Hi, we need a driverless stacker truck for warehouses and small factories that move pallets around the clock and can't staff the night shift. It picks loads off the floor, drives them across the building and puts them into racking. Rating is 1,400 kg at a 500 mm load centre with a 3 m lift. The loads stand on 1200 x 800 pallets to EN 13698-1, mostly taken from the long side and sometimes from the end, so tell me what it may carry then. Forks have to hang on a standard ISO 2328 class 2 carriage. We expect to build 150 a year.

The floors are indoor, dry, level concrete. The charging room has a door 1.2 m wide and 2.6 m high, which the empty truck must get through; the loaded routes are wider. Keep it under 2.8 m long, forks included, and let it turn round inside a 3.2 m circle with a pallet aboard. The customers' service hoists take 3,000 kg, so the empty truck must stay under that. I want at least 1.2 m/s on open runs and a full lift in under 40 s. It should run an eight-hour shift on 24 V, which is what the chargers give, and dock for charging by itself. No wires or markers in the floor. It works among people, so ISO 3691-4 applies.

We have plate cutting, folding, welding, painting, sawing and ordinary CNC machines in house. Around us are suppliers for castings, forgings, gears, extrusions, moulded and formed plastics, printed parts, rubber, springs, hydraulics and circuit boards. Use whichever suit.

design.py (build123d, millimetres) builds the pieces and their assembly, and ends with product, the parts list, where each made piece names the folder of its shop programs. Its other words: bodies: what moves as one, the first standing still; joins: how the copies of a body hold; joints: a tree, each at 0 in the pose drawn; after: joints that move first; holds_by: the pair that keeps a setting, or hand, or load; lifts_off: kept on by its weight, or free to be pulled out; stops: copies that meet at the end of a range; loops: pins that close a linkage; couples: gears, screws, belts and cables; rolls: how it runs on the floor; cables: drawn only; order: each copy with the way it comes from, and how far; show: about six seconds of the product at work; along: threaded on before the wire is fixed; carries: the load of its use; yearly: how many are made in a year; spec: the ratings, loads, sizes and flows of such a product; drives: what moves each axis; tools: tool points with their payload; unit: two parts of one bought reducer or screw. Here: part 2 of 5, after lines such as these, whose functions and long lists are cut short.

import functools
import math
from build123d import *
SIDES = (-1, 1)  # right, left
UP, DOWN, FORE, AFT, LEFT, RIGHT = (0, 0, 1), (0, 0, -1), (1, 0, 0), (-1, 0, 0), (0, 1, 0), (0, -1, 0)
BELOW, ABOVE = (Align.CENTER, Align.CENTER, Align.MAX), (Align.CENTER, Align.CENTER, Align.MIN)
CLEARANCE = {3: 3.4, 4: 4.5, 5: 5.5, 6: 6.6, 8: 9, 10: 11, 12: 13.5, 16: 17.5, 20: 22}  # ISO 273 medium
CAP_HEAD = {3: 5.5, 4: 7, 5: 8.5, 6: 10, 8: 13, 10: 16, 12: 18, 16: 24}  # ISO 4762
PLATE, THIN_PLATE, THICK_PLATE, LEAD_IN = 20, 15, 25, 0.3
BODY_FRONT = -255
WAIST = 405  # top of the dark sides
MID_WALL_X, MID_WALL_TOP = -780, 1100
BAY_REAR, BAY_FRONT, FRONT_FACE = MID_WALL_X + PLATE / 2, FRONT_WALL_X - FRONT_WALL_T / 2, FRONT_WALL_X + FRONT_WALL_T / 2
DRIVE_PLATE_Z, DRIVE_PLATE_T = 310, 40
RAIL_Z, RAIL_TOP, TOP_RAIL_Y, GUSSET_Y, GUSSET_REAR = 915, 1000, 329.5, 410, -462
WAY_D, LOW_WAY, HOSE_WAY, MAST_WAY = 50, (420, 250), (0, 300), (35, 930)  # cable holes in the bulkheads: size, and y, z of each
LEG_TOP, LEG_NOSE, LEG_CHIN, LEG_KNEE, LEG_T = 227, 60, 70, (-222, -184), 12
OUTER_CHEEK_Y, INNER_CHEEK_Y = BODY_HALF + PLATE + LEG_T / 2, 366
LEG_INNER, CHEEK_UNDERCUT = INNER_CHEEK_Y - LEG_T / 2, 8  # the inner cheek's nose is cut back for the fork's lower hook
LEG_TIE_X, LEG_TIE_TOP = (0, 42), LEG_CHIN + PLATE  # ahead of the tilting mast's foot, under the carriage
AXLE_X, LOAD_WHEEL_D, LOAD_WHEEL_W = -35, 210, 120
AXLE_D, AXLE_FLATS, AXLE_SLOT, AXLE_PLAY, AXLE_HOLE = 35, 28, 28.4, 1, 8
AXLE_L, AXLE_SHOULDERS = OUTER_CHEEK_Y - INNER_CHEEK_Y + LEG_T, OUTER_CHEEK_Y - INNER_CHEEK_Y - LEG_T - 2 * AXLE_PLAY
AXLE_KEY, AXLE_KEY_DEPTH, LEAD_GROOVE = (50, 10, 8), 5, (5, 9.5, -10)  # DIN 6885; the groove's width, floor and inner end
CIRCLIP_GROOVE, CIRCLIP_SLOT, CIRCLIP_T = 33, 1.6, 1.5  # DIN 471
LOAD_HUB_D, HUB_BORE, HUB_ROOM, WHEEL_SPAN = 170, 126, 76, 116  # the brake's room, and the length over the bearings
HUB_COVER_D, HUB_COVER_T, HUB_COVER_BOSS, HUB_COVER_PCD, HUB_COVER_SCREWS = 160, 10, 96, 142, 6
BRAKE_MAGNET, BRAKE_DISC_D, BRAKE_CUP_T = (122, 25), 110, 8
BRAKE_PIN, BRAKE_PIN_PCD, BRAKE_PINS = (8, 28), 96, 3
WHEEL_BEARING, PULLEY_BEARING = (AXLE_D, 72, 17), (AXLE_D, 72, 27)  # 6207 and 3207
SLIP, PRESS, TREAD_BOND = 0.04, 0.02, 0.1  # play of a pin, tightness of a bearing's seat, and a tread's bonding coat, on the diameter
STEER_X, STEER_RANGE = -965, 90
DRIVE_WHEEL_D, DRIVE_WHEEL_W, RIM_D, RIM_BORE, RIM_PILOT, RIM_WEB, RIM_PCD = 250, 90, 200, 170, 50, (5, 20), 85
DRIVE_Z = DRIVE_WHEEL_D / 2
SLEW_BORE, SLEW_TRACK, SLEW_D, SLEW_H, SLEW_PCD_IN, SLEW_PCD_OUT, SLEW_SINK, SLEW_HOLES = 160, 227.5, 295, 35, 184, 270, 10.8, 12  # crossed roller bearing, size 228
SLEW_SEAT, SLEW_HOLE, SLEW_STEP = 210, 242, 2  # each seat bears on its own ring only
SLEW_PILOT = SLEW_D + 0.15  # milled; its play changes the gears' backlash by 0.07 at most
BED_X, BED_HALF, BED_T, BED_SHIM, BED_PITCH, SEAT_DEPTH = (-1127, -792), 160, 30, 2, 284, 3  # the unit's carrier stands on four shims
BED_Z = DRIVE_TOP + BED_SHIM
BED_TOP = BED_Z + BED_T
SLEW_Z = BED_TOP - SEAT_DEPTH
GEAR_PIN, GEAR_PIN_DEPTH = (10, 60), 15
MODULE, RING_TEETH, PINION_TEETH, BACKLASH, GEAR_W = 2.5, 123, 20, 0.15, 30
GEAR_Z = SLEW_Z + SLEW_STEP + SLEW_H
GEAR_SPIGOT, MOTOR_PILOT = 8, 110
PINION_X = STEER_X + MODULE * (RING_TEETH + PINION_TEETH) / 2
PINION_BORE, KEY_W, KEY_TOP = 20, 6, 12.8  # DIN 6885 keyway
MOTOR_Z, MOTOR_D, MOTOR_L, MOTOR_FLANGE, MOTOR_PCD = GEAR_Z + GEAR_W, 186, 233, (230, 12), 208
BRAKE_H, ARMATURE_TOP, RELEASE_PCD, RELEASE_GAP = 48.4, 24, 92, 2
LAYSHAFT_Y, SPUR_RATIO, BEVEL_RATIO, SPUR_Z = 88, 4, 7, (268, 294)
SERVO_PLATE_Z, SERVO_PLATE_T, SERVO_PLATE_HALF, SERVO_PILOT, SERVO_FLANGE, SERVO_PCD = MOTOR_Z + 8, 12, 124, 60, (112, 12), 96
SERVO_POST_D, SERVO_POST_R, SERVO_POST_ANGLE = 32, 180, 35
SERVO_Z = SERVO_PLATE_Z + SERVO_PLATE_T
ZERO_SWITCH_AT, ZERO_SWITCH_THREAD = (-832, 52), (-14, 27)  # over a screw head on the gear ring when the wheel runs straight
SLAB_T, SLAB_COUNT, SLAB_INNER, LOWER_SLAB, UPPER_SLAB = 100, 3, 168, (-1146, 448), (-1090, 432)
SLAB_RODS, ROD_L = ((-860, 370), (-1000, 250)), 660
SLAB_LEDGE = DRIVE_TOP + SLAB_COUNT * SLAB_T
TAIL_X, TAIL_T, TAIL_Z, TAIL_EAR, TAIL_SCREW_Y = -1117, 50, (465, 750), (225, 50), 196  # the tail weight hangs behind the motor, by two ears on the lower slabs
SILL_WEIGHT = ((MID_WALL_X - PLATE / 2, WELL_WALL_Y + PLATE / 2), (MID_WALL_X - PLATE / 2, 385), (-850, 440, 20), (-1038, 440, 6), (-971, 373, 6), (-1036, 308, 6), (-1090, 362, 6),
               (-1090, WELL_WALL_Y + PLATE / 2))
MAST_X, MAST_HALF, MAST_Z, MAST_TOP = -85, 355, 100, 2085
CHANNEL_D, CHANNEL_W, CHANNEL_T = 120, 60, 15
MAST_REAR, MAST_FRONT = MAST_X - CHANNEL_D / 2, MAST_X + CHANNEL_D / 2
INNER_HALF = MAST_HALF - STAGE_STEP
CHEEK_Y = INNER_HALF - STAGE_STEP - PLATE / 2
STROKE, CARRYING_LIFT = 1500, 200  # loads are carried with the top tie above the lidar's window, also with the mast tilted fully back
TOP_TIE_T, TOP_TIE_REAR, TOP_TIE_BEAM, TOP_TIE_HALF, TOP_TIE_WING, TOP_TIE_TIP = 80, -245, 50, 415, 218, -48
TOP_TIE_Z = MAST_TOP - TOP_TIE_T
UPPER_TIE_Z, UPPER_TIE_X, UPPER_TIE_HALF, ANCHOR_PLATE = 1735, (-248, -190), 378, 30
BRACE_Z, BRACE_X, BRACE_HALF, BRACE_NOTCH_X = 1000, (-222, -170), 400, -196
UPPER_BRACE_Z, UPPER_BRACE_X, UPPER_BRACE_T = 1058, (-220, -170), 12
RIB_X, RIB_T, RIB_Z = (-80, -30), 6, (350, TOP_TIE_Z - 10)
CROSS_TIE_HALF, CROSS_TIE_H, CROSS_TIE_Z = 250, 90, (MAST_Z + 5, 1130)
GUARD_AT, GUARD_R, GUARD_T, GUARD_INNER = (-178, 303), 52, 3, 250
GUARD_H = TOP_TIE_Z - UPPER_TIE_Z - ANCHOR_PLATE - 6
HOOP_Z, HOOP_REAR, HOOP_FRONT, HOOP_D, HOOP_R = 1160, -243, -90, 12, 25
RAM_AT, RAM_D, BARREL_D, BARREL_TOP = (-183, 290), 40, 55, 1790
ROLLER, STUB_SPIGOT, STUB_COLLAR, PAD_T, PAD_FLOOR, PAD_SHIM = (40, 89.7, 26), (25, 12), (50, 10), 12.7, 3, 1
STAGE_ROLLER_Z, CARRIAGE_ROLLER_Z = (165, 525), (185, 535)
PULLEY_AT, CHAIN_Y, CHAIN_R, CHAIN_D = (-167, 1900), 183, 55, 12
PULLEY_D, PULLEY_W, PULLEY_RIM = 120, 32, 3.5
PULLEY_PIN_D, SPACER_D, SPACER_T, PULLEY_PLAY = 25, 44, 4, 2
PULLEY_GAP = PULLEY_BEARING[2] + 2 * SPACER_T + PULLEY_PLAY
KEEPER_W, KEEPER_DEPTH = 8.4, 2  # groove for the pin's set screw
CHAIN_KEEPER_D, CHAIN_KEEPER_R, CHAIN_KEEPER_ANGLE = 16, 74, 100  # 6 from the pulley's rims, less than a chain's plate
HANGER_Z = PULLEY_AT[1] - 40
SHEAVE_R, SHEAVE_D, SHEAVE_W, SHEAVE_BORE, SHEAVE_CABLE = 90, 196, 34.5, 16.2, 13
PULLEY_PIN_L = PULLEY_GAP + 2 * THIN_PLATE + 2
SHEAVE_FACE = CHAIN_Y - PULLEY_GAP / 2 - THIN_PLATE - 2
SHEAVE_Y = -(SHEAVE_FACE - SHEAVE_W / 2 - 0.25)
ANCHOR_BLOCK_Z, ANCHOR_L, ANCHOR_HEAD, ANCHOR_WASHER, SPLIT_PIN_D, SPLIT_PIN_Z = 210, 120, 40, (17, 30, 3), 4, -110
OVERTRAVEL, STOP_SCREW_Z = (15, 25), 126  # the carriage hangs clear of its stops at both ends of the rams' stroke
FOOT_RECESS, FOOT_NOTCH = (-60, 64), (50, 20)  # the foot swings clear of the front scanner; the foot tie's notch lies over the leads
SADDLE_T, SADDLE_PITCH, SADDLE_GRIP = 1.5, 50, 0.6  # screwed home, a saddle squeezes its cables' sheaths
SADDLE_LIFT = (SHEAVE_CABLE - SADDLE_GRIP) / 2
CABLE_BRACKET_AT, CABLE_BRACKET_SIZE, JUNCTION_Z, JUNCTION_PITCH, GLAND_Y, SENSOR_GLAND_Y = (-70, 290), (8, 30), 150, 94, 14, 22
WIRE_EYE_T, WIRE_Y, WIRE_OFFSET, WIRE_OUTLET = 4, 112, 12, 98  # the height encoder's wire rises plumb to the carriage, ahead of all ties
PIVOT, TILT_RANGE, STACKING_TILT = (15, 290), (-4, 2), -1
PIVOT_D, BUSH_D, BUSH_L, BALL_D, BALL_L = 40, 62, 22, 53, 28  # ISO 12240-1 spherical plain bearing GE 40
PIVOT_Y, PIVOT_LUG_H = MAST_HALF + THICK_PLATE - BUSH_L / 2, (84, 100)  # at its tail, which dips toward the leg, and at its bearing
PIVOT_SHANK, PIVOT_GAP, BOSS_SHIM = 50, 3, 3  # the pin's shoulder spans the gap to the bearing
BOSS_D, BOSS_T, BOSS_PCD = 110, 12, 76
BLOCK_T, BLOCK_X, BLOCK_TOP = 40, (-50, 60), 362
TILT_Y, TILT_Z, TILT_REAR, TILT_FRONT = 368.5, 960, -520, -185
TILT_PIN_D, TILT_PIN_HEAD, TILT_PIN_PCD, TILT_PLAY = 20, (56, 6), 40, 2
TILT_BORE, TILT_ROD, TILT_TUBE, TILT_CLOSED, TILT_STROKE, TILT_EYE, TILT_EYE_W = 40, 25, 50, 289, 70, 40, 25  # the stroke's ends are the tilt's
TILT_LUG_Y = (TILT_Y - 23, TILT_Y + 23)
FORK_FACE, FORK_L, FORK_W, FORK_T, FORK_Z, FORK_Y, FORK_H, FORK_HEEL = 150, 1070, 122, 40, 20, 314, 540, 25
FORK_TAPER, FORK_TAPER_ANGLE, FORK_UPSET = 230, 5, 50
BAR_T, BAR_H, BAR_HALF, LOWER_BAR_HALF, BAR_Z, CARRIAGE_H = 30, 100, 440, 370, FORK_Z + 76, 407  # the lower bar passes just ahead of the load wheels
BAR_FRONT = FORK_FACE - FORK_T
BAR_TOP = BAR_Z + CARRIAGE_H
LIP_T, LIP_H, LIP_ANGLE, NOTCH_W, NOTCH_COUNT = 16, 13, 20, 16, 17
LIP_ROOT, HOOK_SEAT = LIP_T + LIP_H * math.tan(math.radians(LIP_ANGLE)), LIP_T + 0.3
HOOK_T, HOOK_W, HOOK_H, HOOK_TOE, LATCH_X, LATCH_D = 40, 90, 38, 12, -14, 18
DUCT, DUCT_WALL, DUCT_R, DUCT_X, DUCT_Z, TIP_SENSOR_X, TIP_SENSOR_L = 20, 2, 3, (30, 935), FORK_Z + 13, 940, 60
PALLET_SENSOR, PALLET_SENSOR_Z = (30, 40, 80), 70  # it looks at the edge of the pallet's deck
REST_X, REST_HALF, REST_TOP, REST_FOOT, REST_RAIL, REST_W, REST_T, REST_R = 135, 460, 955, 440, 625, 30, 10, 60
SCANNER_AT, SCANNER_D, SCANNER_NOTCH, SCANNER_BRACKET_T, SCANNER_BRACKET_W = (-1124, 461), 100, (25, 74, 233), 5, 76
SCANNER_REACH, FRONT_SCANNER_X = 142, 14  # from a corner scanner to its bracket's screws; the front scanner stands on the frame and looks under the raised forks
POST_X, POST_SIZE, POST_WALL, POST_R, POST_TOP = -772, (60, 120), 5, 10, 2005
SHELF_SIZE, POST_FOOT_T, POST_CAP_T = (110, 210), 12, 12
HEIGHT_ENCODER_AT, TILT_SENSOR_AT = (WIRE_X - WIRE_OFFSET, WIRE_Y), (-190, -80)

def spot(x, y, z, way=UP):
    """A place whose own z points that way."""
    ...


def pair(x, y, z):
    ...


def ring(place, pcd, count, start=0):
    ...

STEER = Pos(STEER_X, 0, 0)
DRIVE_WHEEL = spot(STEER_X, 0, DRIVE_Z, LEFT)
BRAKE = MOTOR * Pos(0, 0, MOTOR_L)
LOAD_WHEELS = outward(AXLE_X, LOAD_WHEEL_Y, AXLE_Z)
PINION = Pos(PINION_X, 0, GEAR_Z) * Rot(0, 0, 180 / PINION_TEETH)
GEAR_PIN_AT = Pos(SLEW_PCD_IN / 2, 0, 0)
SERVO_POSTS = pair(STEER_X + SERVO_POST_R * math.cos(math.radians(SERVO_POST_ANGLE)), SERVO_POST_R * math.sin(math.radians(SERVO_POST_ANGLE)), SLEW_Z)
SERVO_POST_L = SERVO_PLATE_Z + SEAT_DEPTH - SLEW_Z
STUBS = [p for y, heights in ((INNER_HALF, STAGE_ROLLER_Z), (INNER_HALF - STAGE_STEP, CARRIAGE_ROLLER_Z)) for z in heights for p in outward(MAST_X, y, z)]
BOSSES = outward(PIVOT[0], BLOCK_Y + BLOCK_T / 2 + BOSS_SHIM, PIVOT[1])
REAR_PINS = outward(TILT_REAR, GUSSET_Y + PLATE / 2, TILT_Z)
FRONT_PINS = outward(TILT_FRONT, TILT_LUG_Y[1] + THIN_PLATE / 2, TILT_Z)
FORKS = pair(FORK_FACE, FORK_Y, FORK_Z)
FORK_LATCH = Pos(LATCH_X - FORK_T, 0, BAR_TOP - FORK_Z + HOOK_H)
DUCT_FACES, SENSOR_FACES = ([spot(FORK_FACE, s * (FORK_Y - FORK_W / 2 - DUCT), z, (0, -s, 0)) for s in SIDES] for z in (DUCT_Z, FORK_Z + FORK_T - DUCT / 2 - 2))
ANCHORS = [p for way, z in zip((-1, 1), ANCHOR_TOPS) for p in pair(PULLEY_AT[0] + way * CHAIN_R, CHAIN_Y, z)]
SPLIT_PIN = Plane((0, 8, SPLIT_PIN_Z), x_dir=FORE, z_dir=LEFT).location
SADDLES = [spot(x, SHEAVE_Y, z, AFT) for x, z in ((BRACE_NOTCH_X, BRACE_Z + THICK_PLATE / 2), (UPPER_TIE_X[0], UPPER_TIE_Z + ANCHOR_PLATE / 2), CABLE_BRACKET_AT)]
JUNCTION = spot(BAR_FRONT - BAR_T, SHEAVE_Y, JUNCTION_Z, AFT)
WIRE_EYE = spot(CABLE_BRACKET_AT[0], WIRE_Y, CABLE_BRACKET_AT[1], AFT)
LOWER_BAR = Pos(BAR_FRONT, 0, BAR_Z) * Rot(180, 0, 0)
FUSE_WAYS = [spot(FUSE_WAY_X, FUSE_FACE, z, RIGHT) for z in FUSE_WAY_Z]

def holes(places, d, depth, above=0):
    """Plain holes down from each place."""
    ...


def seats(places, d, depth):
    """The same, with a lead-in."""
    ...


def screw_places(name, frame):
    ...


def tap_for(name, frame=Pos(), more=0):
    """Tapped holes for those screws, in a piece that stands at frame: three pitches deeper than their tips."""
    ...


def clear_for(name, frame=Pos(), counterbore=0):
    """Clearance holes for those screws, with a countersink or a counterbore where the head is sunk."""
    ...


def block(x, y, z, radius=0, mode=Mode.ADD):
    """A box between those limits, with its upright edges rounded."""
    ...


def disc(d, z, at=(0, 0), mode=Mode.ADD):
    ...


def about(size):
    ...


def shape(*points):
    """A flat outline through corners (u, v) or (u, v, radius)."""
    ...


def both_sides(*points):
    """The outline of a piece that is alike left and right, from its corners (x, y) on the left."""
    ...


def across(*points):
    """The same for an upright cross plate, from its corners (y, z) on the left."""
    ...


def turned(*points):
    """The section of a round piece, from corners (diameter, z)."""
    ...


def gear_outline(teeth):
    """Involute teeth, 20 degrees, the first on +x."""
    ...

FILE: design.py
def make_leg_top():
    with BuildPart() as part:
        block((BODY_FRONT, LEG_NOSE), about(OUTER_CHEEK_Y - INNER_CHEEK_Y - LEG_T), (LEG_TOP - LEG_T, LEG_TOP))
    return part.part


def make_leg_tie():
    """Joins the legs' noses and carries the front scanner, whose plane stays level when the mast tilts."""
    with BuildPart() as part:
        (rear, front), x, half = LEG_TIE_X, FRONT_SCANNER_X, SCANNER_D / 2
        outline = both_sides((x - half, half, 20), (rear, half, 10), (rear, LEG_INNER), (front, LEG_INNER), (front, half, 10), (x + half, half, 10))
        extrude(Pos(0, 0, LEG_CHIN) * outline, PLATE)
        clear_for("Front scanner screw")
    return part.part


def make_trunnion_block():
    with BuildPart() as part:
        rear, front = BLOCK_X
        extrude(Plane.XZ * shape((rear, LEG_TOP), (front, LEG_TOP), (front, BLOCK_TOP, 10), (rear, BLOCK_TOP, 10)), BLOCK_T / 2, both=True)
        face = spot(PIVOT[0], BLOCK_T / 2, PIVOT[1], LEFT)
        holes([face], PIVOT_SHANK, BLOCK_T)
        holes(ring(face, BOSS_PCD, 4, 45), 8, BLOCK_T)
    return part.part


def make_gusset():
    """Carries the tilt cylinder's pull down into the battery shelf. The right one bears the fuses, whose leads pass through it."""
    with BuildPart() as part:
        outline = shape((BAY_FRONT, WAIST), (BAY_FRONT, RAIL_TOP), (BAY_REAR, RAIL_TOP), (BAY_REAR, RAIL_Z), (GUSSET_REAR, RAIL_Z, 25), (GUSSET_REAR, WAIST))
        extrude(Plane.XZ * outline, PLATE / 2, both=True)
        face = spot(TILT_REAR, PLATE / 2, TILT_Z, LEFT)
        holes([face], TILT_PIN_D, PLATE)
        holes(ring(face, TILT_PIN_PCD, 2), 6, PLATE)
        holes([Pos(0, GUSSET_Y, 0) * p for p in FUSE_WAYS], WAY_D, PLATE)
        tap_for("Controller screw", Pos(0, -GUSSET_Y, 0))
    return part.part


def make_top_rail():
    with BuildPart() as part:
        block((BAY_REAR, BAY_FRONT), about(THIN_PLATE), (RAIL_Z, RAIL_TOP))
        holes([spot(TILT_REAR, THIN_PLATE / 2, TILT_Z, LEFT)], TILT_PIN_D, THIN_PLATE)
        tap_for("Tray screw", Pos(0, TOP_RAIL_Y, 0))
    return part.part


def make_post_shelf():
    with BuildPart() as part:
        block(about(SHELF_SIZE[0]), about(SHELF_SIZE[1]), (0, THIN_PLATE), 10)
        tap_for("Post screw", Pos(POST_X, 0, MID_WALL_TOP))
    return part.part


def slab(rear, half):
    with BuildPart() as part:
        front = MID_WALL_X - PLATE / 2 - 2
        outline = shape((front, SLAB_INNER, 10), (front, half, 10), (rear + 100, half, 150), (rear, SLAB_INNER + 25, 30), (rear, SLAB_INNER, 10))
        extrude(outline, SLAB_T / 2, both=True)
        holes([Pos(x, y, SLAB_T / 2) for x, y in SLAB_RODS], CLEARANCE[20], SLAB_T)
    return part.part


def make_lower_slab():
    """Tapped in both faces for the tail weight, so that it serves both sides."""
    with BuildPart() as part:
        add(slab(*LOWER_SLAB))
        for place in flipped(0, 0, SLAB_LEDGE - SLAB_T / 2):
            tap_for("Tail screw", place)
    return part.part


def make_upper_slab():
    return slab(*UPPER_SLAB)


def make_tail_counterweight():
    with BuildPart() as part:
        (low, high), (tip, ear), half = TAIL_Z, TAIL_EAR, SLAB_INNER - 4
        outline = across((half, low, 10), (half, SLAB_LEDGE), (tip, SLAB_LEDGE), (tip, SLAB_LEDGE + ear, 10), (half, SLAB_LEDGE + ear, 10), (half, high, 10))
        extrude(Plane.YZ.offset(TAIL_X) * outline, TAIL_T / 2, both=True)
        clear_for("Tail screw")
    return part.part


def make_sill_counterweight():
    with BuildPart() as part:
        extrude(shape(*SILL_WEIGHT), SLAB_T / 2, both=True)
    return part.part


# ---------------------------------------------------------------- wheels and bearings

def inner_ring(bore, outside, width):
    with BuildPart() as part:
        track, w = (2 * bore + outside) / 3, width / 2
        revolve(turned((bore, -w + 0.6), (bore + 1.2, -w), (track, -w), (track, -3), (track + 6, 0), (track, 3), (track, w), (bore + 1.2, w), (bore, w - 0.6)))
    return part.part


def outer_ring(bore, outside, width):
    with BuildPart() as part:
        track, w = (2 * bore + outside) / 3 + 0.1, width / 2
        revolve(turned((track, -w), (outside - 2, -w), (outside, 1 - w), (outside, w - 1), (outside - 2, w), (track, w), (track, 3), (track + 6, 0), (track, -3)))
    return part.part


def tyre(bore, outside, width):
    with BuildPart() as part:
        w = width / 2
        revolve(turned((bore, -w), (outside - 10, -w), (outside, 4 - w), (outside, w - 4), (outside - 10, w), (bore, w)))
    return part.part


def sleeve(bore, outside, length):
    with BuildPart() as part:
        Cylinder(outside / 2, length)
        Cylinder(bore / 2, length, mode=Mode.SUBTRACT)
    return part.part


BEARING_STEP = WHEEL_SPAN / 2 - WHEEL_BEARING[2]
BRAKE_PIN_PLACES = ring(Pos(0, 0, LOAD_WHEEL_W / 2), BRAKE_PIN_PCD, BRAKE_PINS)


def bearing_web():
    """The section of a wheel's end wall, from the brake's room to the mouth of the bearing's seat."""
    seat, w = WHEEL_BEARING[1] - PRESS, LOAD_WHEEL_W / 2
    return [(seat - 8, HUB_ROOM / 2), (seat - 8, BEARING_STEP), (seat, BEARING_STEP), (seat, w - 1), (seat + 2, w)]


def make_load_wheel_hub():
    """A drum round the brake, open at its inner end."""
    with BuildPart() as part:
        d, w, room = LOAD_HUB_D - TREAD_BOND, LOAD_WHEEL_W / 2, HUB_ROOM / 2
        revolve(turned(*bearing_web(), (d - 2, w), (d, w - 1), (d, 1 - w), (d - 2, -w), (HUB_COVER_D + 2, -w), (HUB_COVER_D, 1 - w), (HUB_COVER_D, HUB_COVER_T - w),
                       (HUB_BORE + 2, HUB_COVER_T - w), (HUB_BORE, HUB_COVER_T + 1 - w), (HUB_BORE, room)))
        holes(BRAKE_PIN_PLACES, BRAKE_PIN[0], w - room)
        tap_for("Cover screw", LOAD_WHEELS[0])
    return part.part


def make_hub_cover():
    """Centred by its rim and screwed to the hub's shoulder, so that the brake can be looked at."""
    with BuildPart() as part:
        d, w, back = HUB_COVER_D - SLIP, LOAD_WHEEL_W / 2, LOAD_WHEEL_W / 2 - HUB_COVER_T
        revolve(turned(*[(a, -z) for a, z in (*bearing_web(), (d, w), (d, back + 0.5), (d - 1, back), (HUB_COVER_BOSS, back), (HUB_COVER_BOSS, HUB_ROOM / 2))]))
        clear_for("Cover screw", LOAD_WHEELS[0])
    return part.part


def make_wheel_brake():
    """Magnet and inner discs on a keyed boss, which spaces the bearings. It grips as hard as its current, and is free without; the discs are left undrawn."""
    with BuildPart() as part:
        (_, key_w, key_h), w, (magnet, deep), top = AXLE_KEY, BEARING_STEP, BRAKE_MAGNET, HUB_ROOM / 2 - BRAKE_CUP_T - 0.1
        revolve(turned((AXLE_D + 1, -w), (46, -w), (46, -deep), (magnet, -deep), (magnet, -1), (BRAKE_DISC_D, -1), (BRAKE_DISC_D, top), (46, top), (46, w), (AXLE_D + 1, w),
                       (AXLE_D, w - 0.5), (AXLE_D, 0.5 - w)))
        block((AXLE_KEY_DEPTH - AXLE_D / 2 - key_h - 0.3, 0), about(key_w), (-w, w), mode=Mode.SUBTRACT)
    return part.part


def make_wheel_brake_cup():
    """Carries the brake's outer discs, and is driven by the hub's dowels."""
    with BuildPart() as part:
        d, top, bore = HUB_BORE - 0.2, HUB_ROOM / 2, BRAKE_DISC_D + 0.1
        revolve(turned((bore, 0), (d, 0), (d, top - 1), (d - 2, top), (50, top), (50, top - BRAKE_CUP_T), (bore, top - BRAKE_CUP_T)))
        holes(BRAKE_PIN_PLACES, BRAKE_PIN[0] + 0.1, BRAKE_PIN[1] + 1)
    return part.part


def groove(floor, z):
    revolve(turned((floor, z[0]), (2 * floor, z[0]), (2 * floor, z[1]), (floor, z[1])), mode=Mode.SUBTRACT)


AXLE_KEYWAY = Plane((AXLE_KEY_DEPTH - AXLE_D / 2, 0, 0), x_dir=UP, z_dir=AFT)


def make_axle():
    """Its square ends take the brake's torque; the brake's lead lies in the groove at its front."""
    with BuildPart() as part:
        Cylinder((AXLE_D - SLIP) / 2, AXLE_L)
        chamfer(part.edges().filter_by(GeomType.CIRCLE), 1)
        for s in SIDES:
            groove(CIRCLIP_GROOVE, (s * WHEEL_SPAN / 2, s * (WHEEL_SPAN / 2 + CIRCLIP_SLOT)))
            with BuildSketch(Plane.XY.offset(s * AXLE_SHOULDERS / 2)):
                Circle(AXLE_D)
                Rectangle(AXLE_FLATS, AXLE_FLATS, mode=Mode.SUBTRACT)
            extrude(amount=s * AXLE_L / 2, mode=Mode.SUBTRACT)
        holes([spot(0, AXLE_FLATS / 2, s * (AXLE_L - LEG_T) / 2, LEFT) for s in SIDES], AXLE_HOLE, AXLE_FLATS)
        with BuildSketch(AXLE_KEYWAY):
            SlotOverall(*AXLE_KEY[:2])
        extrude(amount=AXLE_KEY_DEPTH, mode=Mode.SUBTRACT)
        width, floor, end = LEAD_GROOVE
        with BuildSketch(Plane((floor, 0, end - AXLE_L / 2), x_dir=UP, z_dir=FORE)):
            SlotCenterToCenter(AXLE_L, width)
        extrude(amount=AXLE_D, mode=Mode.SUBTRACT)
    return part.part


def make_bearing_spacer():
    """Pressed into a pulley's bearing from each side, so that nothing is loose when the pin goes in."""
    with BuildPart() as part:
        d, bore, end = PULLEY_BEARING[0] + PRESS, PULLEY_PIN_D + 0.1, 0.5 - PULLEY_BEARING[2] / 2
        revolve(turned((bore + 1, end), (d - 1, end), (d, end + 0.5), (d, 0), (SPACER_D, 0), (SPACER_D, SPACER_T - 1), (SPACER_D - 2, SPACER_T), (bore + 2, SPACER_T), (bore, SPACER_T - 1),
                       (bore, end + 0.5)))
    return part.part


def make_drive_rim():
    with BuildPart() as part:
        d, w, (low, high) = RIM_D - TREAD_BOND, DRIVE_WHEEL_W / 2, RIM_WEB
        revolve(turned((RIM_PILOT, low), (RIM_BORE, low), (RIM_BORE, -w), (d - 2, -w), (d, 1 - w), (d, w - 1), (d - 2, w), (RIM_BORE, w), (RIM_BORE, high),
                       (RIM_PILOT + 2, high), (RIM_PILOT, high - 1)))
        clear_for("Wheel screw", DRIVE_WHEEL)
    return part.part


# ---------------------------------------------------------------- steered drive unit

def make_drive_carrier():
    """Never welded. The bearing's seat and those of the servo's posts are milled in one set-up, which fixes the gears' centres."""
    with BuildPart() as part:
        block(BED_X, about(2 * BED_HALF), (BED_Z, BED_TOP), 10)
        centre = Pos(STEER_X, 0, BED_TOP)
        holes([centre], SLEW_HOLE, BED_T)
        seats([centre], SLEW_PILOT, SEAT_DEPTH)
        seats([p * Pos(0, 0, SEAT_DEPTH) for p in SERVO_POSTS], SERVO_POST_D, SEAT_DEPTH)
        tap_for("Ring screw", more=5)
        tap_for("Servo plate screw")
        clear_for("Carrier screw")
    return part.part


def make_slewing_outer_ring():
    with BuildPart() as part:
        track, d, low, mid, top = SLEW_TRACK + 0.1, SLEW_D - SLIP, SLEW_Z, SLEW_Z + SLEW_H / 2, SLEW_Z + SLEW_H
        revolve(turned((track, low), (d - 2, low), (d, low + 1), (d, top), (track, top), (track, mid + 8), (track + 16, mid), (track, mid - 8)))
        clear_for("Ring screw", STEER, SLEW_SINK)
    return part.part


def make_slewing_inner_ring():
    with BuildPart() as part:
        low, mid, top = SLEW_Z, SLEW_Z + SLEW_H / 2, SLEW_Z + SLEW_H
        revolve(turned((SLEW_BORE, low + 1), (SLEW_BORE + 2, low), (SLEW_TRACK, low), (SLEW_TRACK, mid - 8), (SLEW_TRACK + 16, mid), (SLEW_TRACK, mid + 8), (SLEW_TRACK, top),
                       (SLEW_BORE + 2, top), (SLEW_BORE, top - 1)))
        places = ring(Pos(0, 0, top), SLEW_PCD_IN, SLEW_HOLES)
        holes(places, CLEARANCE[10], SLEW_H)
        holes(places, 17.5, SLEW_SINK)
    return part.part


def make_gear_ring():
    with BuildPart() as part:
        extrude(gear_outline(RING_TEETH), GEAR_W, UP)
        spigot = SLEW_BORE - SLIP
        revolve(turned((0, 0), (SLEW_SEAT, 0), (SLEW_SEAT, -SLEW_STEP), (spigot, -SLEW_STEP), (spigot, 1 - GEAR_SPIGOT), (spigot - 2, -GEAR_SPIGOT), (0, -GEAR_SPIGOT)))
        revolve(turned((0, -GEAR_SPIGOT), (MOTOR_PILOT, -GEAR_SPIGOT), (MOTOR_PILOT, GEAR_W - 1), (MOTOR_PILOT + 2, GEAR_W), (0, GEAR_W)), mode=Mode.SUBTRACT)
        clear_for("Gear screw", Pos(STEER_X, 0, GEAR_Z), SLEW_SINK)
        holes([GEAR_PIN_AT * Pos(0, 0, GEAR_W)], GEAR_PIN[0] + 0.2, GEAR_W + SLEW_STEP)
        tap_for("Motor screw", Pos(STEER_X, 0, GEAR_Z))
        tap_for("Zero mark screw", Pos(STEER_X, 0, GEAR_Z))
    return part.part


def make_pinion():
    with BuildPart() as part:
        extrude(gear_outline(PINION_TEETH), GEAR_W, UP)
        revolve(turned((0, 0), (PINION_BORE, 0), (PINION_BORE, GEAR_W - 0.5), (PINION_BORE + 1, GEAR_W), (0, GEAR_W)), mode=Mode.SUBTRACT)
        block((0, KEY_TOP), about(KEY_W), (0, GEAR_W), mode=Mode.SUBTRACT)
    return part.part


def make_servo_post():
    with BuildPart() as part:
        Cylinder((SERVO_POST_D - SLIP) / 2, SERVO_POST_L, align=ABOVE)
        chamfer(part.edges().filter_by(GeomType.CIRCLE), 0.5)
        holes([Pos(0, 0, SERVO_POST_L)], CLEARANCE[12], SERVO_POST_L)
    return part.part


def make_servo_plate():
    """The servo's pilot and the posts' seats are bored in one set-up."""
    with BuildPart() as part:
        frame = Pos(PINION_X, 0, SERVO_PLATE_Z)
        block(about(SERVO_FLANGE[0] + 4), about(2 * SERVO_PLATE_HALF), (0, SERVO_PLATE_T), 8)
        holes([Pos(0, 0, SERVO_PLATE_T)], SERVO_PILOT, SERVO_PLATE_T)
        seats([spot(p.position.X - PINION_X, p.position.Y, 0, DOWN) for p in SERVO_POSTS], SERVO_POST_D, SEAT_DEPTH)
        holes([Pos(ZERO_SWITCH_AT[0] - PINION_X, ZERO_SWITCH_AT[1], SERVO_PLATE_T)], 12, SERVO_PLATE_T)
        tap_for("Servo screw", frame, more=2)
        clear_for("Servo plate screw", frame)
    return part.part


def make_steering_servo():
    """Planetary gearbox, motor and encoder, flange down."""
    with BuildPart() as part:
        disc(SERVO_PILOT - SLIP, (-4, 0))
        disc(SERVO_FLANGE[0], (0, SERVO_FLANGE[1]))
        disc(80, (SERVO_FLANGE[1], 100))
        block(about(80), about(80), (100, 220), 8)
        disc(72, (220, 245))
        disc(25.1, (-4, 40), mode=Mode.SUBTRACT)
        clear_for("Servo screw", Pos(PINION_X, 0, SERVO_Z))
    return part.part


def make_steering_servo_shaft():
    with BuildPart() as part:
        disc(PINION_BORE - PRESS, (0.5, GEAR_W))
        disc(25, (GEAR_W, SERVO_Z - GEAR_Z + 39.9))
        block((0, KEY_TOP - 0.3), about(KEY_W - PRESS), (2, GEAR_W - 2))
        tap_for("Pinion screw", PINION)
    return part.part


def make_zero_switch():
    with BuildPart() as part:
        disc(12, ZERO_SWITCH_THREAD)
        disc(9, (ZERO_SWITCH_THREAD[1], 42))
    return part.part


def make_switch_nut():
    """ISO 4035 M12 x 1."""
    with BuildPart() as part:
        with BuildSketch():
            RegularPolygon(9, 6, major_radius=False)
            Circle(6, mode=Mode.SUBTRACT)
        extrude(amount=6)
    return part.part


def gearbox_pinion(play=0, room=0):
    with BuildPart() as part:
        disc(2 * LAYSHAFT_Y / (1 + SPUR_RATIO) - 0.4 + 2 * room, (SPUR_Z[0] - room, SPUR_Z[1] + room))
        disc(34 + play, (SPUR_Z[1], SLEW_Z + 12))
    return part.part


def make_gearbox_pinion():
    with BuildPart() as part:
        add(gearbox_pinion())
        disc(24, (SLEW_Z - 30, SLEW_Z + 12), mode=Mode.SUBTRACT)
        block((0, 15), about(8), (SLEW_Z - 30, SLEW_Z + 12), mode=Mode.SUBTRACT)
    return part.part


def make_gearbox_layshaft(play=0, room=0):
    with BuildPart() as part:
        wheel, (low, high) = 2 * LAYSHAFT_Y * SPUR_RATIO / (1 + SPUR_RATIO) + 2 * room, SPUR_Z
        revolve(turned((0, DRIVE_Z + 60 - room), (17 + room, DRIVE_Z + 60 - room), (23 + room, DRIVE_Z + 84), (30 + play, DRIVE_Z + 84), (30 + play, low - room), (wheel, low - room),
                       (wheel, high + room), (20 + play, high + room), (20 + play, high + 6 + play), (0, high + 6 + play)))
    return part.part


def gearbox_output(play=0, room=0):
    """Hub shaft and crown wheel along its own z."""
    with BuildPart() as part:
        revolve(turned((0, 36), (45 + play, 36), (45 + play, 62 - room), (160 + 2 * room, 62 - room), (160 + 2 * room, LAYSHAFT_Y - 11.5 + room), (120, LAYSHAFT_Y - 9 + room),
                       (40 + play, LAYSHAFT_Y - 9 + room), (40 + play, 115 + play), (0, 115 + play)))
    return part.part


def make_gearbox_hub():
    with BuildPart() as part:
        add(gearbox_output())
        disc(115, (RIM_WEB[1], 36))
        disc(RIM_PILOT - SLIP, (RIM_WEB[0] + 3, RIM_WEB[1]))
        tap_for("Wheel screw", DRIVE_WHEEL)
    return part.part


def make_gearbox_case():
    with BuildPart() as part:
        top, wheel = SLEW_Z, spot(0, 0, DRIVE_Z, LEFT)
        with Locations(wheel):
            disc(190, (52, 125))
            disc(80, (38, 52))
        block(about(100), (52, 125), (DRIVE_Z, SPUR_Z[0]), 15)
        disc(156, (SPUR_Z[0] - 11, DRIVE_PLATE_Z - 5), (0, LAYSHAFT_Y))
        disc(140, (SPUR_Z[0] - 11, top))
        disc(SLEW_SEAT, (top - 27, top))
        disc(SLEW_BORE - SLIP, (top, top + 12))
        chamfer(part.edges().group_by(Axis.Z)[-1], 1)
        holes([GEAR_PIN_AT * Pos(0, 0, top)], GEAR_PIN[0], GEAR_PIN_DEPTH)
        add([gearbox_pinion(0.1, 2), Pos(0, LAYSHAFT_Y, 0) * make_gearbox_layshaft(0.1, 2), wheel * gearbox_output(0.1, 2)], mode=Mode.SUBTRACT)
        tap_for("Gear screw", STEER)
    return part.part


def make_motor_housing():
    with BuildPart() as part:
        disc(MOTOR_PILOT - SLIP, (-4, 0))
        disc(MOTOR_FLANGE[0], (0, MOTOR_FLANGE[1]))
        disc(MOTOR_D, (MOTOR_FLANGE[1], MOTOR_L))
        for a in (150, 180, 210):  # the three phase studs
            disc(16, (MOTOR_L, MOTOR_L + 22), (79 * math.cos(math.radians(a)), 79 * math.sin(math.radians(a))))
        disc(MOTOR_D - 16, (20, MOTOR_L - 20), mode=Mode.SUBTRACT)
        disc(30.1, (-4, MOTOR_L), mode=Mode.SUBTRACT)
        clear_for("Motor screw", Pos(STEER_X, 0, MOTOR_Z))
    return part.part


def make_motor_stator():
    with BuildPart() as part:
        revolve(turned((104, 50), (114, 50), (114, 26), (156, 26), (156, 50), (MOTOR_D - 16, 50), (MOTOR_D - 16, MOTOR_L - 50), (156, MOTOR_L - 50), (156, MOTOR_L - 26),
                       (114, MOTOR_L - 26), (114, MOTOR_L - 50), (104, MOTOR_L - 50)))
    return part.part


def make_motor_rotor():
    with BuildPart() as part:
        end = SLEW_Z - 28 - MOTOR_Z
        revolve(turned((0, end), (24, end), (24, -10), (30, -10), (30, 20.1), (40, 20.1), (40, 50), (103, 50), (103, MOTOR_L - 50), (40, MOTOR_L - 50), (40, MOTOR_L - 20.1),
                       (30, MOTOR_L - 20.1), (30, MOTOR_L), (20, MOTOR_L), (20, MOTOR_L + 64), (0, MOTOR_L + 64)))
        block((0, 14.8), about(7.98), (end + 2, end + 36))
    return part.part


def make_brake_body():
    """Its two release screws stand free in service. Turned down, they draw the armature off the disc, and a dead truck rolls."""
    with BuildPart() as part:
        revolve(turned((106, 0), (128, 0), (128, 47), (125, BRAKE_H), (35, BRAKE_H), (35, 9.2), (106, 9.2)))
        tap_for("Release screw", BRAKE, more=5)
        holes(screw_places("Release screw", BRAKE), CLEARANCE[6], BRAKE_H + RELEASE_GAP - ARMATURE_TOP)
    return part.part


def make_brake_disc():
    with BuildPart() as part:
        revolve(turned((20, 0.1), (100, 0.1), (100, 9.1), (34, 9.1), (34, 20), (20, 20)))
    return part.part


def make_motor_encoder():
    with BuildPart() as part:
        disc(58, (0, 26))
        disc(21, (0, 18), mode=Mode.SUBTRACT)
    return part.part


# ---------------------------------------------------------------- mast

def rail():
    """Hot-rolled channel, its web's outer face on y = 0 and open toward +y."""
    with BuildPart() as part:
        block(about(CHANNEL_D), (0, CHANNEL_W), (0, MAST_TOP - MAST_Z))
        block(about(CHANNEL_D - 2 * CHANNEL_T), (CHANNEL_T, CHANNEL_W), (0, MAST_TOP - MAST_Z), mode=Mode.SUBTRACT)
    return part.part


def make_outer_rail():
    return rail()


def make_rail_rib():
    """Flat bar that stiffens an outer rail's web behind its front flange."""
    with BuildPart() as part:
        block(RIB_X, about(RIB_T), RIB_Z)
    return part.part


def make_inner_rail():
    with BuildPart() as part:
        add(rail())
        holes([spot(0, 0, z - MAST_Z, RIGHT) for z in STAGE_ROLLER_Z], STUB_SPIGOT[0], CHANNEL_T)
    return part.part


def make_mast_foot():
    with BuildPart() as part:
        recess, half = FOOT_RECESS
        outline = both_sides((BRACE_X[0], MAST_HALF, 30), (MAST_FRONT, MAST_HALF), (MAST_FRONT, half, 10), (recess, half, 20))
        extrude(Pos(0, 0, MAST_Z - THICK_PLATE) * outline, THICK_PLATE)
        clear_for("Barrel screw")
        tap_for("Encoder screw")
    return part.part

def outer_tie(z, thick, x, half):
    """A tie that wraps the outer rails from behind, with an open seat that steadies each cylinder's barrel."""
    with BuildPart() as part:
        (rear, front), (ram_x, ram_y), inside = x, RAM_AT, MAST_HALF - CHANNEL_W
        outline = both_sides((rear, half, 55 if half < BRACE_HALF else 12), (MAST_FRONT, half), (MAST_FRONT, MAST_HALF + RIB_T), (RIB_X[0] - 5, MAST_HALF + RIB_T), (RIB_X[0] - 5, MAST_HALF),
                             (MAST_REAR, MAST_HALF), (MAST_REAR, inside), (ram_x, inside), (ram_x + 20, ram_y - 33), (front, CROSS_TIE_HALF - 12 + (front + 190) * 0.7))
        extrude(Pos(0, 0, z) * outline, thick)
        holes(pair(*RAM_AT, z + thick), BARREL_D + 1.5, thick)
        tap_for("Saddle screw")
    return part.part


def make_upper_tie():
    with BuildPart() as part:
        add(outer_tie(UPPER_TIE_Z, ANCHOR_PLATE, UPPER_TIE_X, UPPER_TIE_HALF))
        holes(ANCHORS[:2], CLEARANCE[16], ANCHOR_PLATE)
    return part.part


def brace(z, thick, x, half):
    """The carriage's cables lie in its notch, clear of the deck when the mast tilts back."""
    with BuildPart() as part:
        add(outer_tie(z, thick, x, half))
        block((x[0] - 10, BRACE_NOTCH_X), (SHEAVE_Y - 42, SHEAVE_Y + 42), (z, z + thick), 6, Mode.SUBTRACT)
    return part.part


def make_mast_brace():
    return brace(BRACE_Z, THICK_PLATE, BRACE_X, BRACE_HALF)


def make_upper_brace():
    return brace(UPPER_BRACE_Z, UPPER_BRACE_T, UPPER_BRACE_X, UPPER_TIE_HALF)


def make_corner_guard():
    """Quarter-round shield between the two top ties, about its bend's centre."""
    with BuildPart() as part:
        end, tip, r = GUARD_INNER - GUARD_AT[1], MAST_REAR - GUARD_AT[0], GUARD_R - GUARD_T
        outline = shape((-GUARD_R, end), (-GUARD_R, GUARD_R, GUARD_R), (tip, GUARD_R), (tip, r), (-r, r, r), (-r, end))
        extrude(outline, GUARD_H / 2, both=True)
    return part.part


def make_hose_hoop():
    with BuildPart() as part:
        half = MAST_HALF + HOOP_D / 2
        with BuildLine() as path:
            FilletPolyline((HOOP_FRONT, -half), (HOOP_REAR, -half), (HOOP_REAR, half), (HOOP_FRONT, half), radius=HOOP_R)
        with BuildSketch(Plane((HOOP_FRONT, -half, 0), z_dir=AFT)):
            Circle(HOOP_D / 2)
        sweep(path=path.line)
    return part.part


def make_pivot_lug():
    """Alike above and below the pivot, which is z = 0; the bearing comes from outside onto a shoulder."""
    with BuildPart() as part:
        x, (tail, eye) = PIVOT[0], PIVOT_LUG_H
        extrude(Plane.XZ * both_sides((MAST_REAR + 10, tail / 2), (MAST_FRONT, eye / 2), (x + eye / 2, eye / 2, 30)), THICK_PLATE / 2, both=True)
        face = spot(x, THICK_PLATE / 2, 0, LEFT)
        holes([face], BUSH_D - 6, THICK_PLATE)
        seats([face], BUSH_D - PRESS, BUSH_L)
    return part.part


def make_pivot_bush():
    """The outer ring. The ball takes up what welding moves, so that lugs and blocks are bored loose."""
    with BuildPart() as part:
        Cylinder(BUSH_D / 2, BUSH_L)
        chamfer(part.edges().filter_by(GeomType.CIRCLE), 1)
        Sphere(BALL_D / 2 + 0.05, mode=Mode.SUBTRACT)
    return part.part


def make_pivot_ball():
    with BuildPart() as part:
        Sphere(BALL_D / 2)
        Cylinder(BALL_D, BALL_L, mode=Mode.INTERSECT)
        Cylinder(PIVOT_D / 2, BALL_L, mode=Mode.SUBTRACT)
    return part.part


def flanged_pin(d, length, head, thick):
    with BuildPart() as part:
        d -= SLIP
        revolve(turned((0, -length), (d - 2, -length), (d, 1 - length), (d, 0), (head, 0), (head, thick - 1), (head - 2, thick), (0, thick)))
    return part.part


def make_trunnion_pin():
    with BuildPart() as part:
        shank, d = BOSS_SHIM + BLOCK_T + PIVOT_GAP, PIVOT_D - SLIP
        add(flanged_pin(PIVOT_SHANK, shank, BOSS_D, BOSS_T))
        end = 1 - shank - BALL_L
        revolve(turned((0, end), (d - 2, end), (d, end + 1), (d, -shank), (0, -shank)))
        clear_for("Boss screw", BOSSES[0])
    return part.part


def make_trunnion_shim():
    """One of a set from 1 to 6 thick, chosen to bring the pin's shoulder up to the bearing."""
    with BuildPart() as part:
        disc(BOSS_D, (-BOSS_SHIM, 0))
        holes([Pos()], PIVOT_SHANK + 0.5, BOSS_SHIM)
        holes(ring(Pos(), BOSS_PCD, 4, 45), CLEARANCE[8], BOSS_SHIM)
    return part.part


def make_rear_tilt_pin():
    with BuildPart() as part:
        add(flanged_pin(TILT_PIN_D, GUSSET_Y + PLATE / 2 - TOP_RAIL_Y + THIN_PLATE / 2, *TILT_PIN_HEAD))
        clear_for("Pin screw", REAR_PINS[0])
    return part.part


def make_front_tilt_pin():
    with BuildPart() as part:
        add(flanged_pin(TILT_PIN_D, TILT_LUG_Y[1] - TILT_LUG_Y[0] + THIN_PLATE, *TILT_PIN_HEAD))
        clear_for("Pin screw", FRONT_PINS[0])
    return part.part


TILT_SLEEVE_L = GUSSET_Y - PLATE / 2 - TILT_Y - TILT_EYE_W / 2 - TILT_PLAY


def make_tilt_sleeve():
    return sleeve(TILT_PIN_D + 0.2, 30, TILT_SLEEVE_L)


def make_tilt_lug():
    with BuildPart() as part:
        outline = shape((BRACE_X[0] + 5, BRACE_Z), (BRACE_X[0] + 5, TILT_Z - 35, 20), (MAST_REAR, TILT_Z - 35), (MAST_REAR, BRACE_Z))
        extrude(Plane.XZ * outline, THIN_PLATE / 2, both=True)
        face = spot(TILT_FRONT, THIN_PLATE / 2, TILT_Z, LEFT)
        holes([face], TILT_PIN_D, THIN_PLATE)
        holes(ring(face, TILT_PIN_PCD, 2), 6, THIN_PLATE)
    return part.part


def cylinder_eye(x, way):
    """Its spherical bearing is left undrawn."""
    with BuildPart() as part:
        with Locations(spot(x, 0, 0, LEFT)):
            Cylinder(TILT_EYE / 2, TILT_EYE_W)
        block(sorted((x, x + way * 24)), about(TILT_EYE_W), about(0.8 * TILT_EYE))
        holes([spot(x, TILT_EYE_W / 2, 0, LEFT)], TILT_PIN_D + 0.1, TILT_EYE_W)
    return part.part


TILT_PORTS = (46, 174)


def make_tilt_barrel():
    with BuildPart() as part:
        front = TILT_CLOSED - 50
        with Locations(spot(0, 0, 0, FORE)):
            disc(TILT_TUBE, (24, front))
        for x in TILT_PORTS:  # G1/4
            disc(21, (0, 35), (x, 0))
        with Locations(spot(0, 0, 0, FORE)):
            disc(TILT_BORE, (42, 42 + 32 + TILT_STROKE), mode=Mode.SUBTRACT)
            disc(TILT_ROD + 0.1, (42, front), mode=Mode.SUBTRACT)
        add(cylinder_eye(0, 1))
    return part.part


def make_tilt_rod():
    with BuildPart() as part:
        with Locations(spot(0, 0, 0, FORE)):
            disc(TILT_BORE - 0.1, (42, 42 + 32))
            disc(TILT_ROD, (42, TILT_CLOSED - 22))
        add(cylinder_eye(TILT_CLOSED, -1))
    return part.part


def make_lift_barrel():
    with BuildPart() as part:
        disc(BARREL_D, (MAST_Z, BARREL_TOP))
        disc(RAM_D + 6, (MAST_Z + 40, BARREL_TOP - 60), mode=Mode.SUBTRACT)
        disc(RAM_D + 0.1, (MAST_Z + 40, BARREL_TOP), mode=Mode.SUBTRACT)
        tap_for("Barrel screw", Pos(*RAM_AT, 0))
    return part.part


def make_lift_ram():
    with BuildPart() as part:
        collar = BARREL_TOP - 60 - STROKE
        disc(RAM_D, (MAST_Z + 42, TOP_TIE_Z))
        disc(RAM_D + 5.9, (collar - 40, collar))
        tap_for("Ram screw", Pos(*RAM_AT, 0))
    return part.part


def make_top_tie():
    with BuildPart() as part:
        beam, gap = TOP_TIE_REAR + TOP_TIE_BEAM, 4
        outline = both_sides((TOP_TIE_REAR, TOP_TIE_HALF, 60), (TOP_TIE_TIP, TOP_TIE_HALF), (TOP_TIE_TIP, MAST_HALF + gap), (MAST_REAR - gap, MAST_HALF + gap),
                             (MAST_REAR - gap, INNER_HALF + 2), (MAST_REAR, INNER_HALF - 2), (MAST_REAR, TOP_TIE_WING), (beam, TOP_TIE_WING, 30))
        extrude(Pos(0, 0, TOP_TIE_Z) * outline, TOP_TIE_T)
        clear_for("Ram screw", counterbore=TOP_TIE_T)
    return part.part


def make_cross_tie():
    with BuildPart() as part:
        block((-THIN_PLATE, 0), about(2 * CROSS_TIE_HALF), (0, CROSS_TIE_H))
    return part.part


def make_foot_tie():
    with BuildPart() as part:
        add(make_cross_tie())
        block((-THIN_PLATE, 0), about(FOOT_NOTCH[0]), (0, FOOT_NOTCH[1]), mode=Mode.SUBTRACT)
        tap_for("Stop screw", Pos(MAST_REAR, 0, CROSS_TIE_Z[0]))
    return part.part


def make_pulley_hanger():
    with BuildPart() as part:
        x, z = PULLEY_AT
        outline = shape((TOP_TIE_REAR + 4, TOP_TIE_Z), (x - 36, HANGER_Z, 10), (x + 39, HANGER_Z), (x + 39, z + 20), (x - 5, TOP_TIE_Z))
        extrude(Plane.XZ * outline, THIN_PLATE / 2, both=True)
        holes([spot(x, THIN_PLATE / 2, z, LEFT)], PULLEY_PIN_D, THIN_PLATE)
        holes([Pos(x, 0, z)], 8, z - HANGER_Z)  # for the pin's set screw
    return part.part


def make_chain_keeper():
    """Keeps a slack chain on its pulley, and spaces the two hangers, which are reamed as a pair."""
    with BuildPart() as part:
        Cylinder(CHAIN_KEEPER_D / 2, PULLEY_GAP)
    return part.part


def make_pulley_pin():
    with BuildPart() as part:
        d, z = PULLEY_PIN_D - SLIP, CHAIN_Y - (PULLEY_GAP + THIN_PLATE) / 2 - SHEAVE_FACE
        disc(d, (0, PULLEY_PIN_L))
        chamfer(part.edges().filter_by(GeomType.CIRCLE), 1)
        groove(d - 2 * KEEPER_DEPTH, (z - KEEPER_W / 2, z + KEEPER_W / 2))  # the set screw's point stands in it, so that the pin cannot creep out
        disc(12, (0, 27), mode=Mode.SUBTRACT)  # takes the cable sheave's axle, or a puller
    return part.part


def make_chain_pulley():
    with BuildPart() as part:
        seat, w, tread, step = PULLEY_BEARING[1] - PRESS, PULLEY_W / 2, 2 * CHAIN_R - CHAIN_D, -PULLEY_BEARING[2] / 2
        revolve(turned((seat - 8, -w), (PULLEY_D, -w), (PULLEY_D, PULLEY_RIM - w), (tread, PULLEY_RIM - w), (tread, w - PULLEY_RIM), (PULLEY_D, w - PULLEY_RIM), (PULLEY_D, w),
                       (seat + 2, w), (seat, w - 1), (seat, step), (seat - 8, step)))
    return part.part


def make_cable_sheave():
    with BuildPart() as part:
        w, tread = SHEAVE_W / 2, 2 * SHEAVE_R - SHEAVE_CABLE
        revolve(turned((SHEAVE_BORE, -w), (SHEAVE_D, -w), (SHEAVE_D, PULLEY_RIM - w), (tread, PULLEY_RIM - w), (tread, w - PULLEY_RIM), (SHEAVE_D, w - PULLEY_RIM), (SHEAVE_D, w),
                       (SHEAVE_BORE, w)))
    return part.part


def make_sheave_axle():
    """ISO 7379 shoulder screw 16 x 35."""
    with BuildPart() as part:
        revolve(turned((0, -18), (12, -18), (12, 0), (16, 0), (16, 35), (24, 35), (24, 46), (0, 46)))
        with BuildSketch(Plane.XY.offset(46)):
            RegularPolygon(4, 6, major_radius=False)
        extrude(amount=-6, mode=Mode.SUBTRACT)
    return part.part


def make_chain_anchor():
    """The mast's anchors are as short as the carriage's."""
    with BuildPart() as part:
        disc(16, (-ANCHOR_L, 15))
        block(about(22), about(32), (15, 15 + ANCHOR_HEAD), 3)
        block(about(22), about(2 * CHAIN_D + 1), (30, 15 + ANCHOR_HEAD), mode=Mode.SUBTRACT)
        holes([SPLIT_PIN], SPLIT_PIN_D, 16)
    return part.part


def make_roller_stub():
    with BuildPart() as part:
        (spigot, deep), (collar, t), seat = STUB_SPIGOT, STUB_COLLAR, ROLLER[0] + PRESS
        end = t + ROLLER[2] - 0.3
        revolve(turned((0, -deep), (spigot - 1.2, -deep), (spigot - 0.2, 0.5 - deep), (spigot - 0.2, 0), (collar, 0), (collar, t), (seat, t), (seat, end - 1), (seat - 2, end), (0, end)))
        tap_for("Pad screw", STUBS[0])
    return part.part


def make_thrust_pad():
    """Keeps a roller on its stub and guides the stage sideways on the rail's web; the shim under it sets the side play."""
    with BuildPart() as part:
        d = STUB_COLLAR[0]
        revolve(turned((CLEARANCE[8], 0), (d, 0), (d, PAD_T - 1), (d - 2, PAD_T), (15, PAD_T), (15, PAD_FLOOR), (CLEARANCE[8], PAD_FLOOR)))
    return part.part


def make_height_encoder():
    with BuildPart() as part:
        block(about(80), about(112), (0, 4), 4)
        block(about(80), about(76), (4, 84), 6)
        disc(12, (84, WIRE_OUTLET), (WIRE_OFFSET, 0))
        clear_for("Encoder screw", Pos(*HEIGHT_ENCODER_AT, MAST_Z))
    return part.part


def make_wire_eye():
    with BuildPart() as part:
        disc(12, (0, WIRE_EYE_T))
        block(about(WIRE_EYE_T), (0, 20), (0, WIRE_EYE_T))
        clear_for("Eye screw", WIRE_EYE)
    return part.part


def make_tilt_sensor():
    with BuildPart() as part:
        block(about(46), about(112), (0, 4), 4)
        block(about(46), about(70), (4, 30), 6)
        clear_for("Encoder screw", Pos(*TILT_SENSOR_AT, MAST_Z))
    return part.part


def make_cable_saddle():
    """DIN 72573 clip over two cables."""
    with BuildPart() as part:
        t, half, high, end = SADDLE_T, SHEAVE_CABLE + 0.1, 2 * SADDLE_LIFT, SADDLE_PITCH / 2 + 8
        extrude(Plane.XZ * across((half + t, high + t, 5 + t), (half + t, t, 1), (end, t), (end, 0), (half, 0, 1 + t), (half, high, 5)), 8, both=True)
        clear_for("Saddle screw", SADDLES[0])
    return part.part


# ---------------------------------------------------------------- carriage and forks

def make_carriage_cheek():
    with BuildPart() as part:
        front, rear, low = BAR_FRONT - BAR_T, MAST_X - 37, STOP_SCREW_Z + CAP_HEAD[12] / 2 + OVERTRAVEL[0]
        stop, top = HANGER_Z - STROKE - OVERTRAVEL[1], CARRIAGE_ROLLER_Z[1] + 40
        outline = shape((MAST_REAR + 5, low), (0, low), (40, BAR_Z + 18), (front, BAR_Z + 18), (front, BAR_TOP - 18), (40, BAR_TOP - 18), (MAST_X + 40, top, 20), (rear, top, 15),
                        (rear, stop), (MAST_REAR + 5, stop))
        extrude(Plane.XZ * outline, PLATE / 2, both=True)
        holes([spot(MAST_X, PLATE / 2, z, LEFT) for z in CARRIAGE_ROLLER_Z], STUB_SPIGOT[0], PLATE)
    return part.part


ANCHOR_BLOCK_HALF = CHEEK_Y - PLATE / 2 - CHAIN_Y


def make_anchor_block():
    with BuildPart() as part:
        block((-24, 46), about(2 * ANCHOR_BLOCK_HALF), (-ANCHOR_PLATE, 0))
        holes([Pos()], CLEARANCE[16], ANCHOR_PLATE)
    return part.part


def make_cable_bracket():
    """Holds the carriage's cables plumb under their sheave, and the end of the height encoder's wire."""
    with BuildPart() as part:
        (x, z), (t, w) = CABLE_BRACKET_AT, CABLE_BRACKET_SIZE
        block((x, x + t), about(2 * CHEEK_Y - PLATE), (z - w / 2, z + w / 2))
        tap_for("Saddle screw")
        tap_for("Eye screw")
    return part.part


def make_junction_box():
    with BuildPart() as part:
        block(about(JUNCTION_PITCH + 16), about(60), (0, 4), 4)
        block(about(76), about(60), (4, 38), 4)
        for s in SIDES:  # glands: M20 for the mast's cables, M12 for the sensors' leads
            disc(24, (38, 58), (s * GLAND_Y, 0))
        with Locations(*[spot(k * SENSOR_GLAND_Y, 30, 20, LEFT) for k in (-1, 0, 1)]):
            disc(15, (0, 14))
        clear_for("Junction screw", JUNCTION)
    return part.part


def fork_bar(half):
    """ISO 2328 class 2 bar: its front face on x = 0, the lip's top on z = 0."""
    with BuildPart() as part:
        extrude(Plane.XZ * shape((0, 0), (-LIP_T, 0), (-LIP_ROOT, -LIP_H), (-BAR_T, -LIP_H), (-BAR_T, -BAR_H), (0, -BAR_H)), half, both=True)
    return part.part


NOTCHES = [FORK_Y * (2 * k / (NOTCH_COUNT - 1) - 1) for k in range(NOTCH_COUNT)]


def make_upper_bar():
    with BuildPart() as part:
        add(fork_bar(BAR_HALF))
        with Locations(*[(-BAR_T / 2, y, 0) for y in NOTCHES]):
            Box(BAR_T, NOTCH_W, LIP_H, align=BELOW, mode=Mode.SUBTRACT)
        tap_for("Backrest screw", Pos(BAR_FRONT, 0, BAR_TOP))
    return part.part


def make_lower_bar():
    with BuildPart() as part:
        add(fork_bar(LOWER_BAR_HALF))
        tap_for("Junction screw", LOWER_BAR)
        tap_for("Pallet sensor screw", LOWER_BAR)
    return part.part


def make_pallet_sensor():
    with BuildPart() as part:
        deep, wide, high = PALLET_SENSOR
        block((0, 6), about(wide), (0, high))
        block((0, deep - 2), about(wide), (0, 50), 3)
        with Locations(spot(0, 0, 14, FORE)):
            disc(18, (0, deep))
        clear_for("Pallet sensor screw", Pos(BAR_FRONT, 0, PALLET_SENSOR_Z))
    return part.part


def make_fork():
    """One forging, upset at its heel, with ISO 2328 class 2 hooks."""
    with BuildPart() as part:
        rise = FORK_TAPER * math.tan(math.radians(FORK_TAPER_ANGLE))
        side = shape((-FORK_T, 0, FORK_UPSET), (FORK_L - FORK_TAPER, 0), (FORK_L, rise), (FORK_L, FORK_T), (0, FORK_T, FORK_HEEL), (0, FORK_H), (-FORK_T, FORK_H))
        extrude(Plane.XZ * side, FORK_W / 2, both=True)
        with BuildSketch():  # the round nose
            with Locations((FORK_L, 0)):
                Rectangle(FORK_W, FORK_W)
            with Locations((FORK_L - FORK_W / 2, 0)):
                Circle(FORK_W / 2, mode=Mode.SUBTRACT)
        extrude(amount=FORK_T, mode=Mode.SUBTRACT)
        toe = HOOK_SEAT + HOOK_TOE * math.tan(math.radians(LIP_ANGLE))
        hook = ((0, 0), (-HOOK_SEAT, 0), (-toe, -HOOK_TOE), (-HOOK_T, -HOOK_TOE), (-HOOK_T, HOOK_H), (0, HOOK_H))
        for way, seat in ((1, BAR_TOP), (-1, BAR_Z - 1)):
            extrude(Plane.XZ * shape(*[(x - FORK_T, seat - FORK_Z + way * z) for x, z in hook]), HOOK_W / 2, both=True)
        holes([FORK_LATCH], LATCH_D, HOOK_H + HOOK_TOE)
        for place in FORKS:  # its maker taps both flanks, so that one fork serves both sides
            tap_for("Duct screw", place)
            tap_for("Sensor screw", place)
    return part.part


def make_fork_latch():
    with BuildPart() as part:
        pin, tip = NOTCH_W - 0.4, -HOOK_H - 11
        revolve(turned((0, tip), (pin - 2, tip), (pin, tip + 1), (pin, -24), (LATCH_D, -24), (LATCH_D, 0), (21, 0), (21, 7), (8, 7), (8, 12), (20, 16), (20, 28), (0, 30)))
    return part.part


def make_cable_duct():
    """Box tube, with holes in its outer wall for the screws' heads."""
    with BuildPart() as part:
        with BuildSketch(Plane.YZ.offset(DUCT_X[0])):
            with Locations((0, -DUCT / 2)):
                RectangleRounded(DUCT, DUCT, DUCT_R)
                RectangleRounded(DUCT - 2 * DUCT_WALL, DUCT - 2 * DUCT_WALL, DUCT_R - DUCT_WALL, mode=Mode.SUBTRACT)
        extrude(amount=DUCT_X[1] - DUCT_X[0])
        clear_for("Duct screw", DUCT_FACES[0], DUCT)
    return part.part


def make_tip_sensor():
    with BuildPart() as part:
        block((TIP_SENSOR_X, TIP_SENSOR_X + TIP_SENSOR_L), about(DUCT), (-DUCT, 0), 2)
        with Locations(spot(TIP_SENSOR_X + TIP_SENSOR_L, 0, -DUCT / 2, FORE)):
            disc(12, (0, 3))
        clear_for("Sensor screw", SENSOR_FACES[0])
    return part.part


def make_backrest_bow():
    with BuildPart() as part:
        inner, top = REST_HALF - REST_T, REST_TOP - REST_T
        outline = shape((-REST_HALF, REST_FOOT), (-REST_HALF, REST_TOP, REST_R + REST_T / 2), (REST_HALF, REST_TOP, REST_R + REST_T / 2), (REST_HALF, REST_FOOT),
                        (inner, REST_FOOT), (inner, top, REST_R - REST_T / 2), (-inner, top, REST_R - REST_T / 2), (-inner, REST_FOOT))
        extrude(Plane.YZ * outline, REST_W / 2, both=True)
    return part.part


def make_backrest_rail():
    with BuildPart() as part:
        Box(REST_W, 2 * (REST_HALF - REST_T), REST_T, align=ABOVE)
    return part.part


def make_backrest_bar():
    with BuildPart() as part:
        Box(REST_W, REST_T, REST_TOP - REST_RAIL - 2 * REST_T, align=ABOVE)
    return part.part
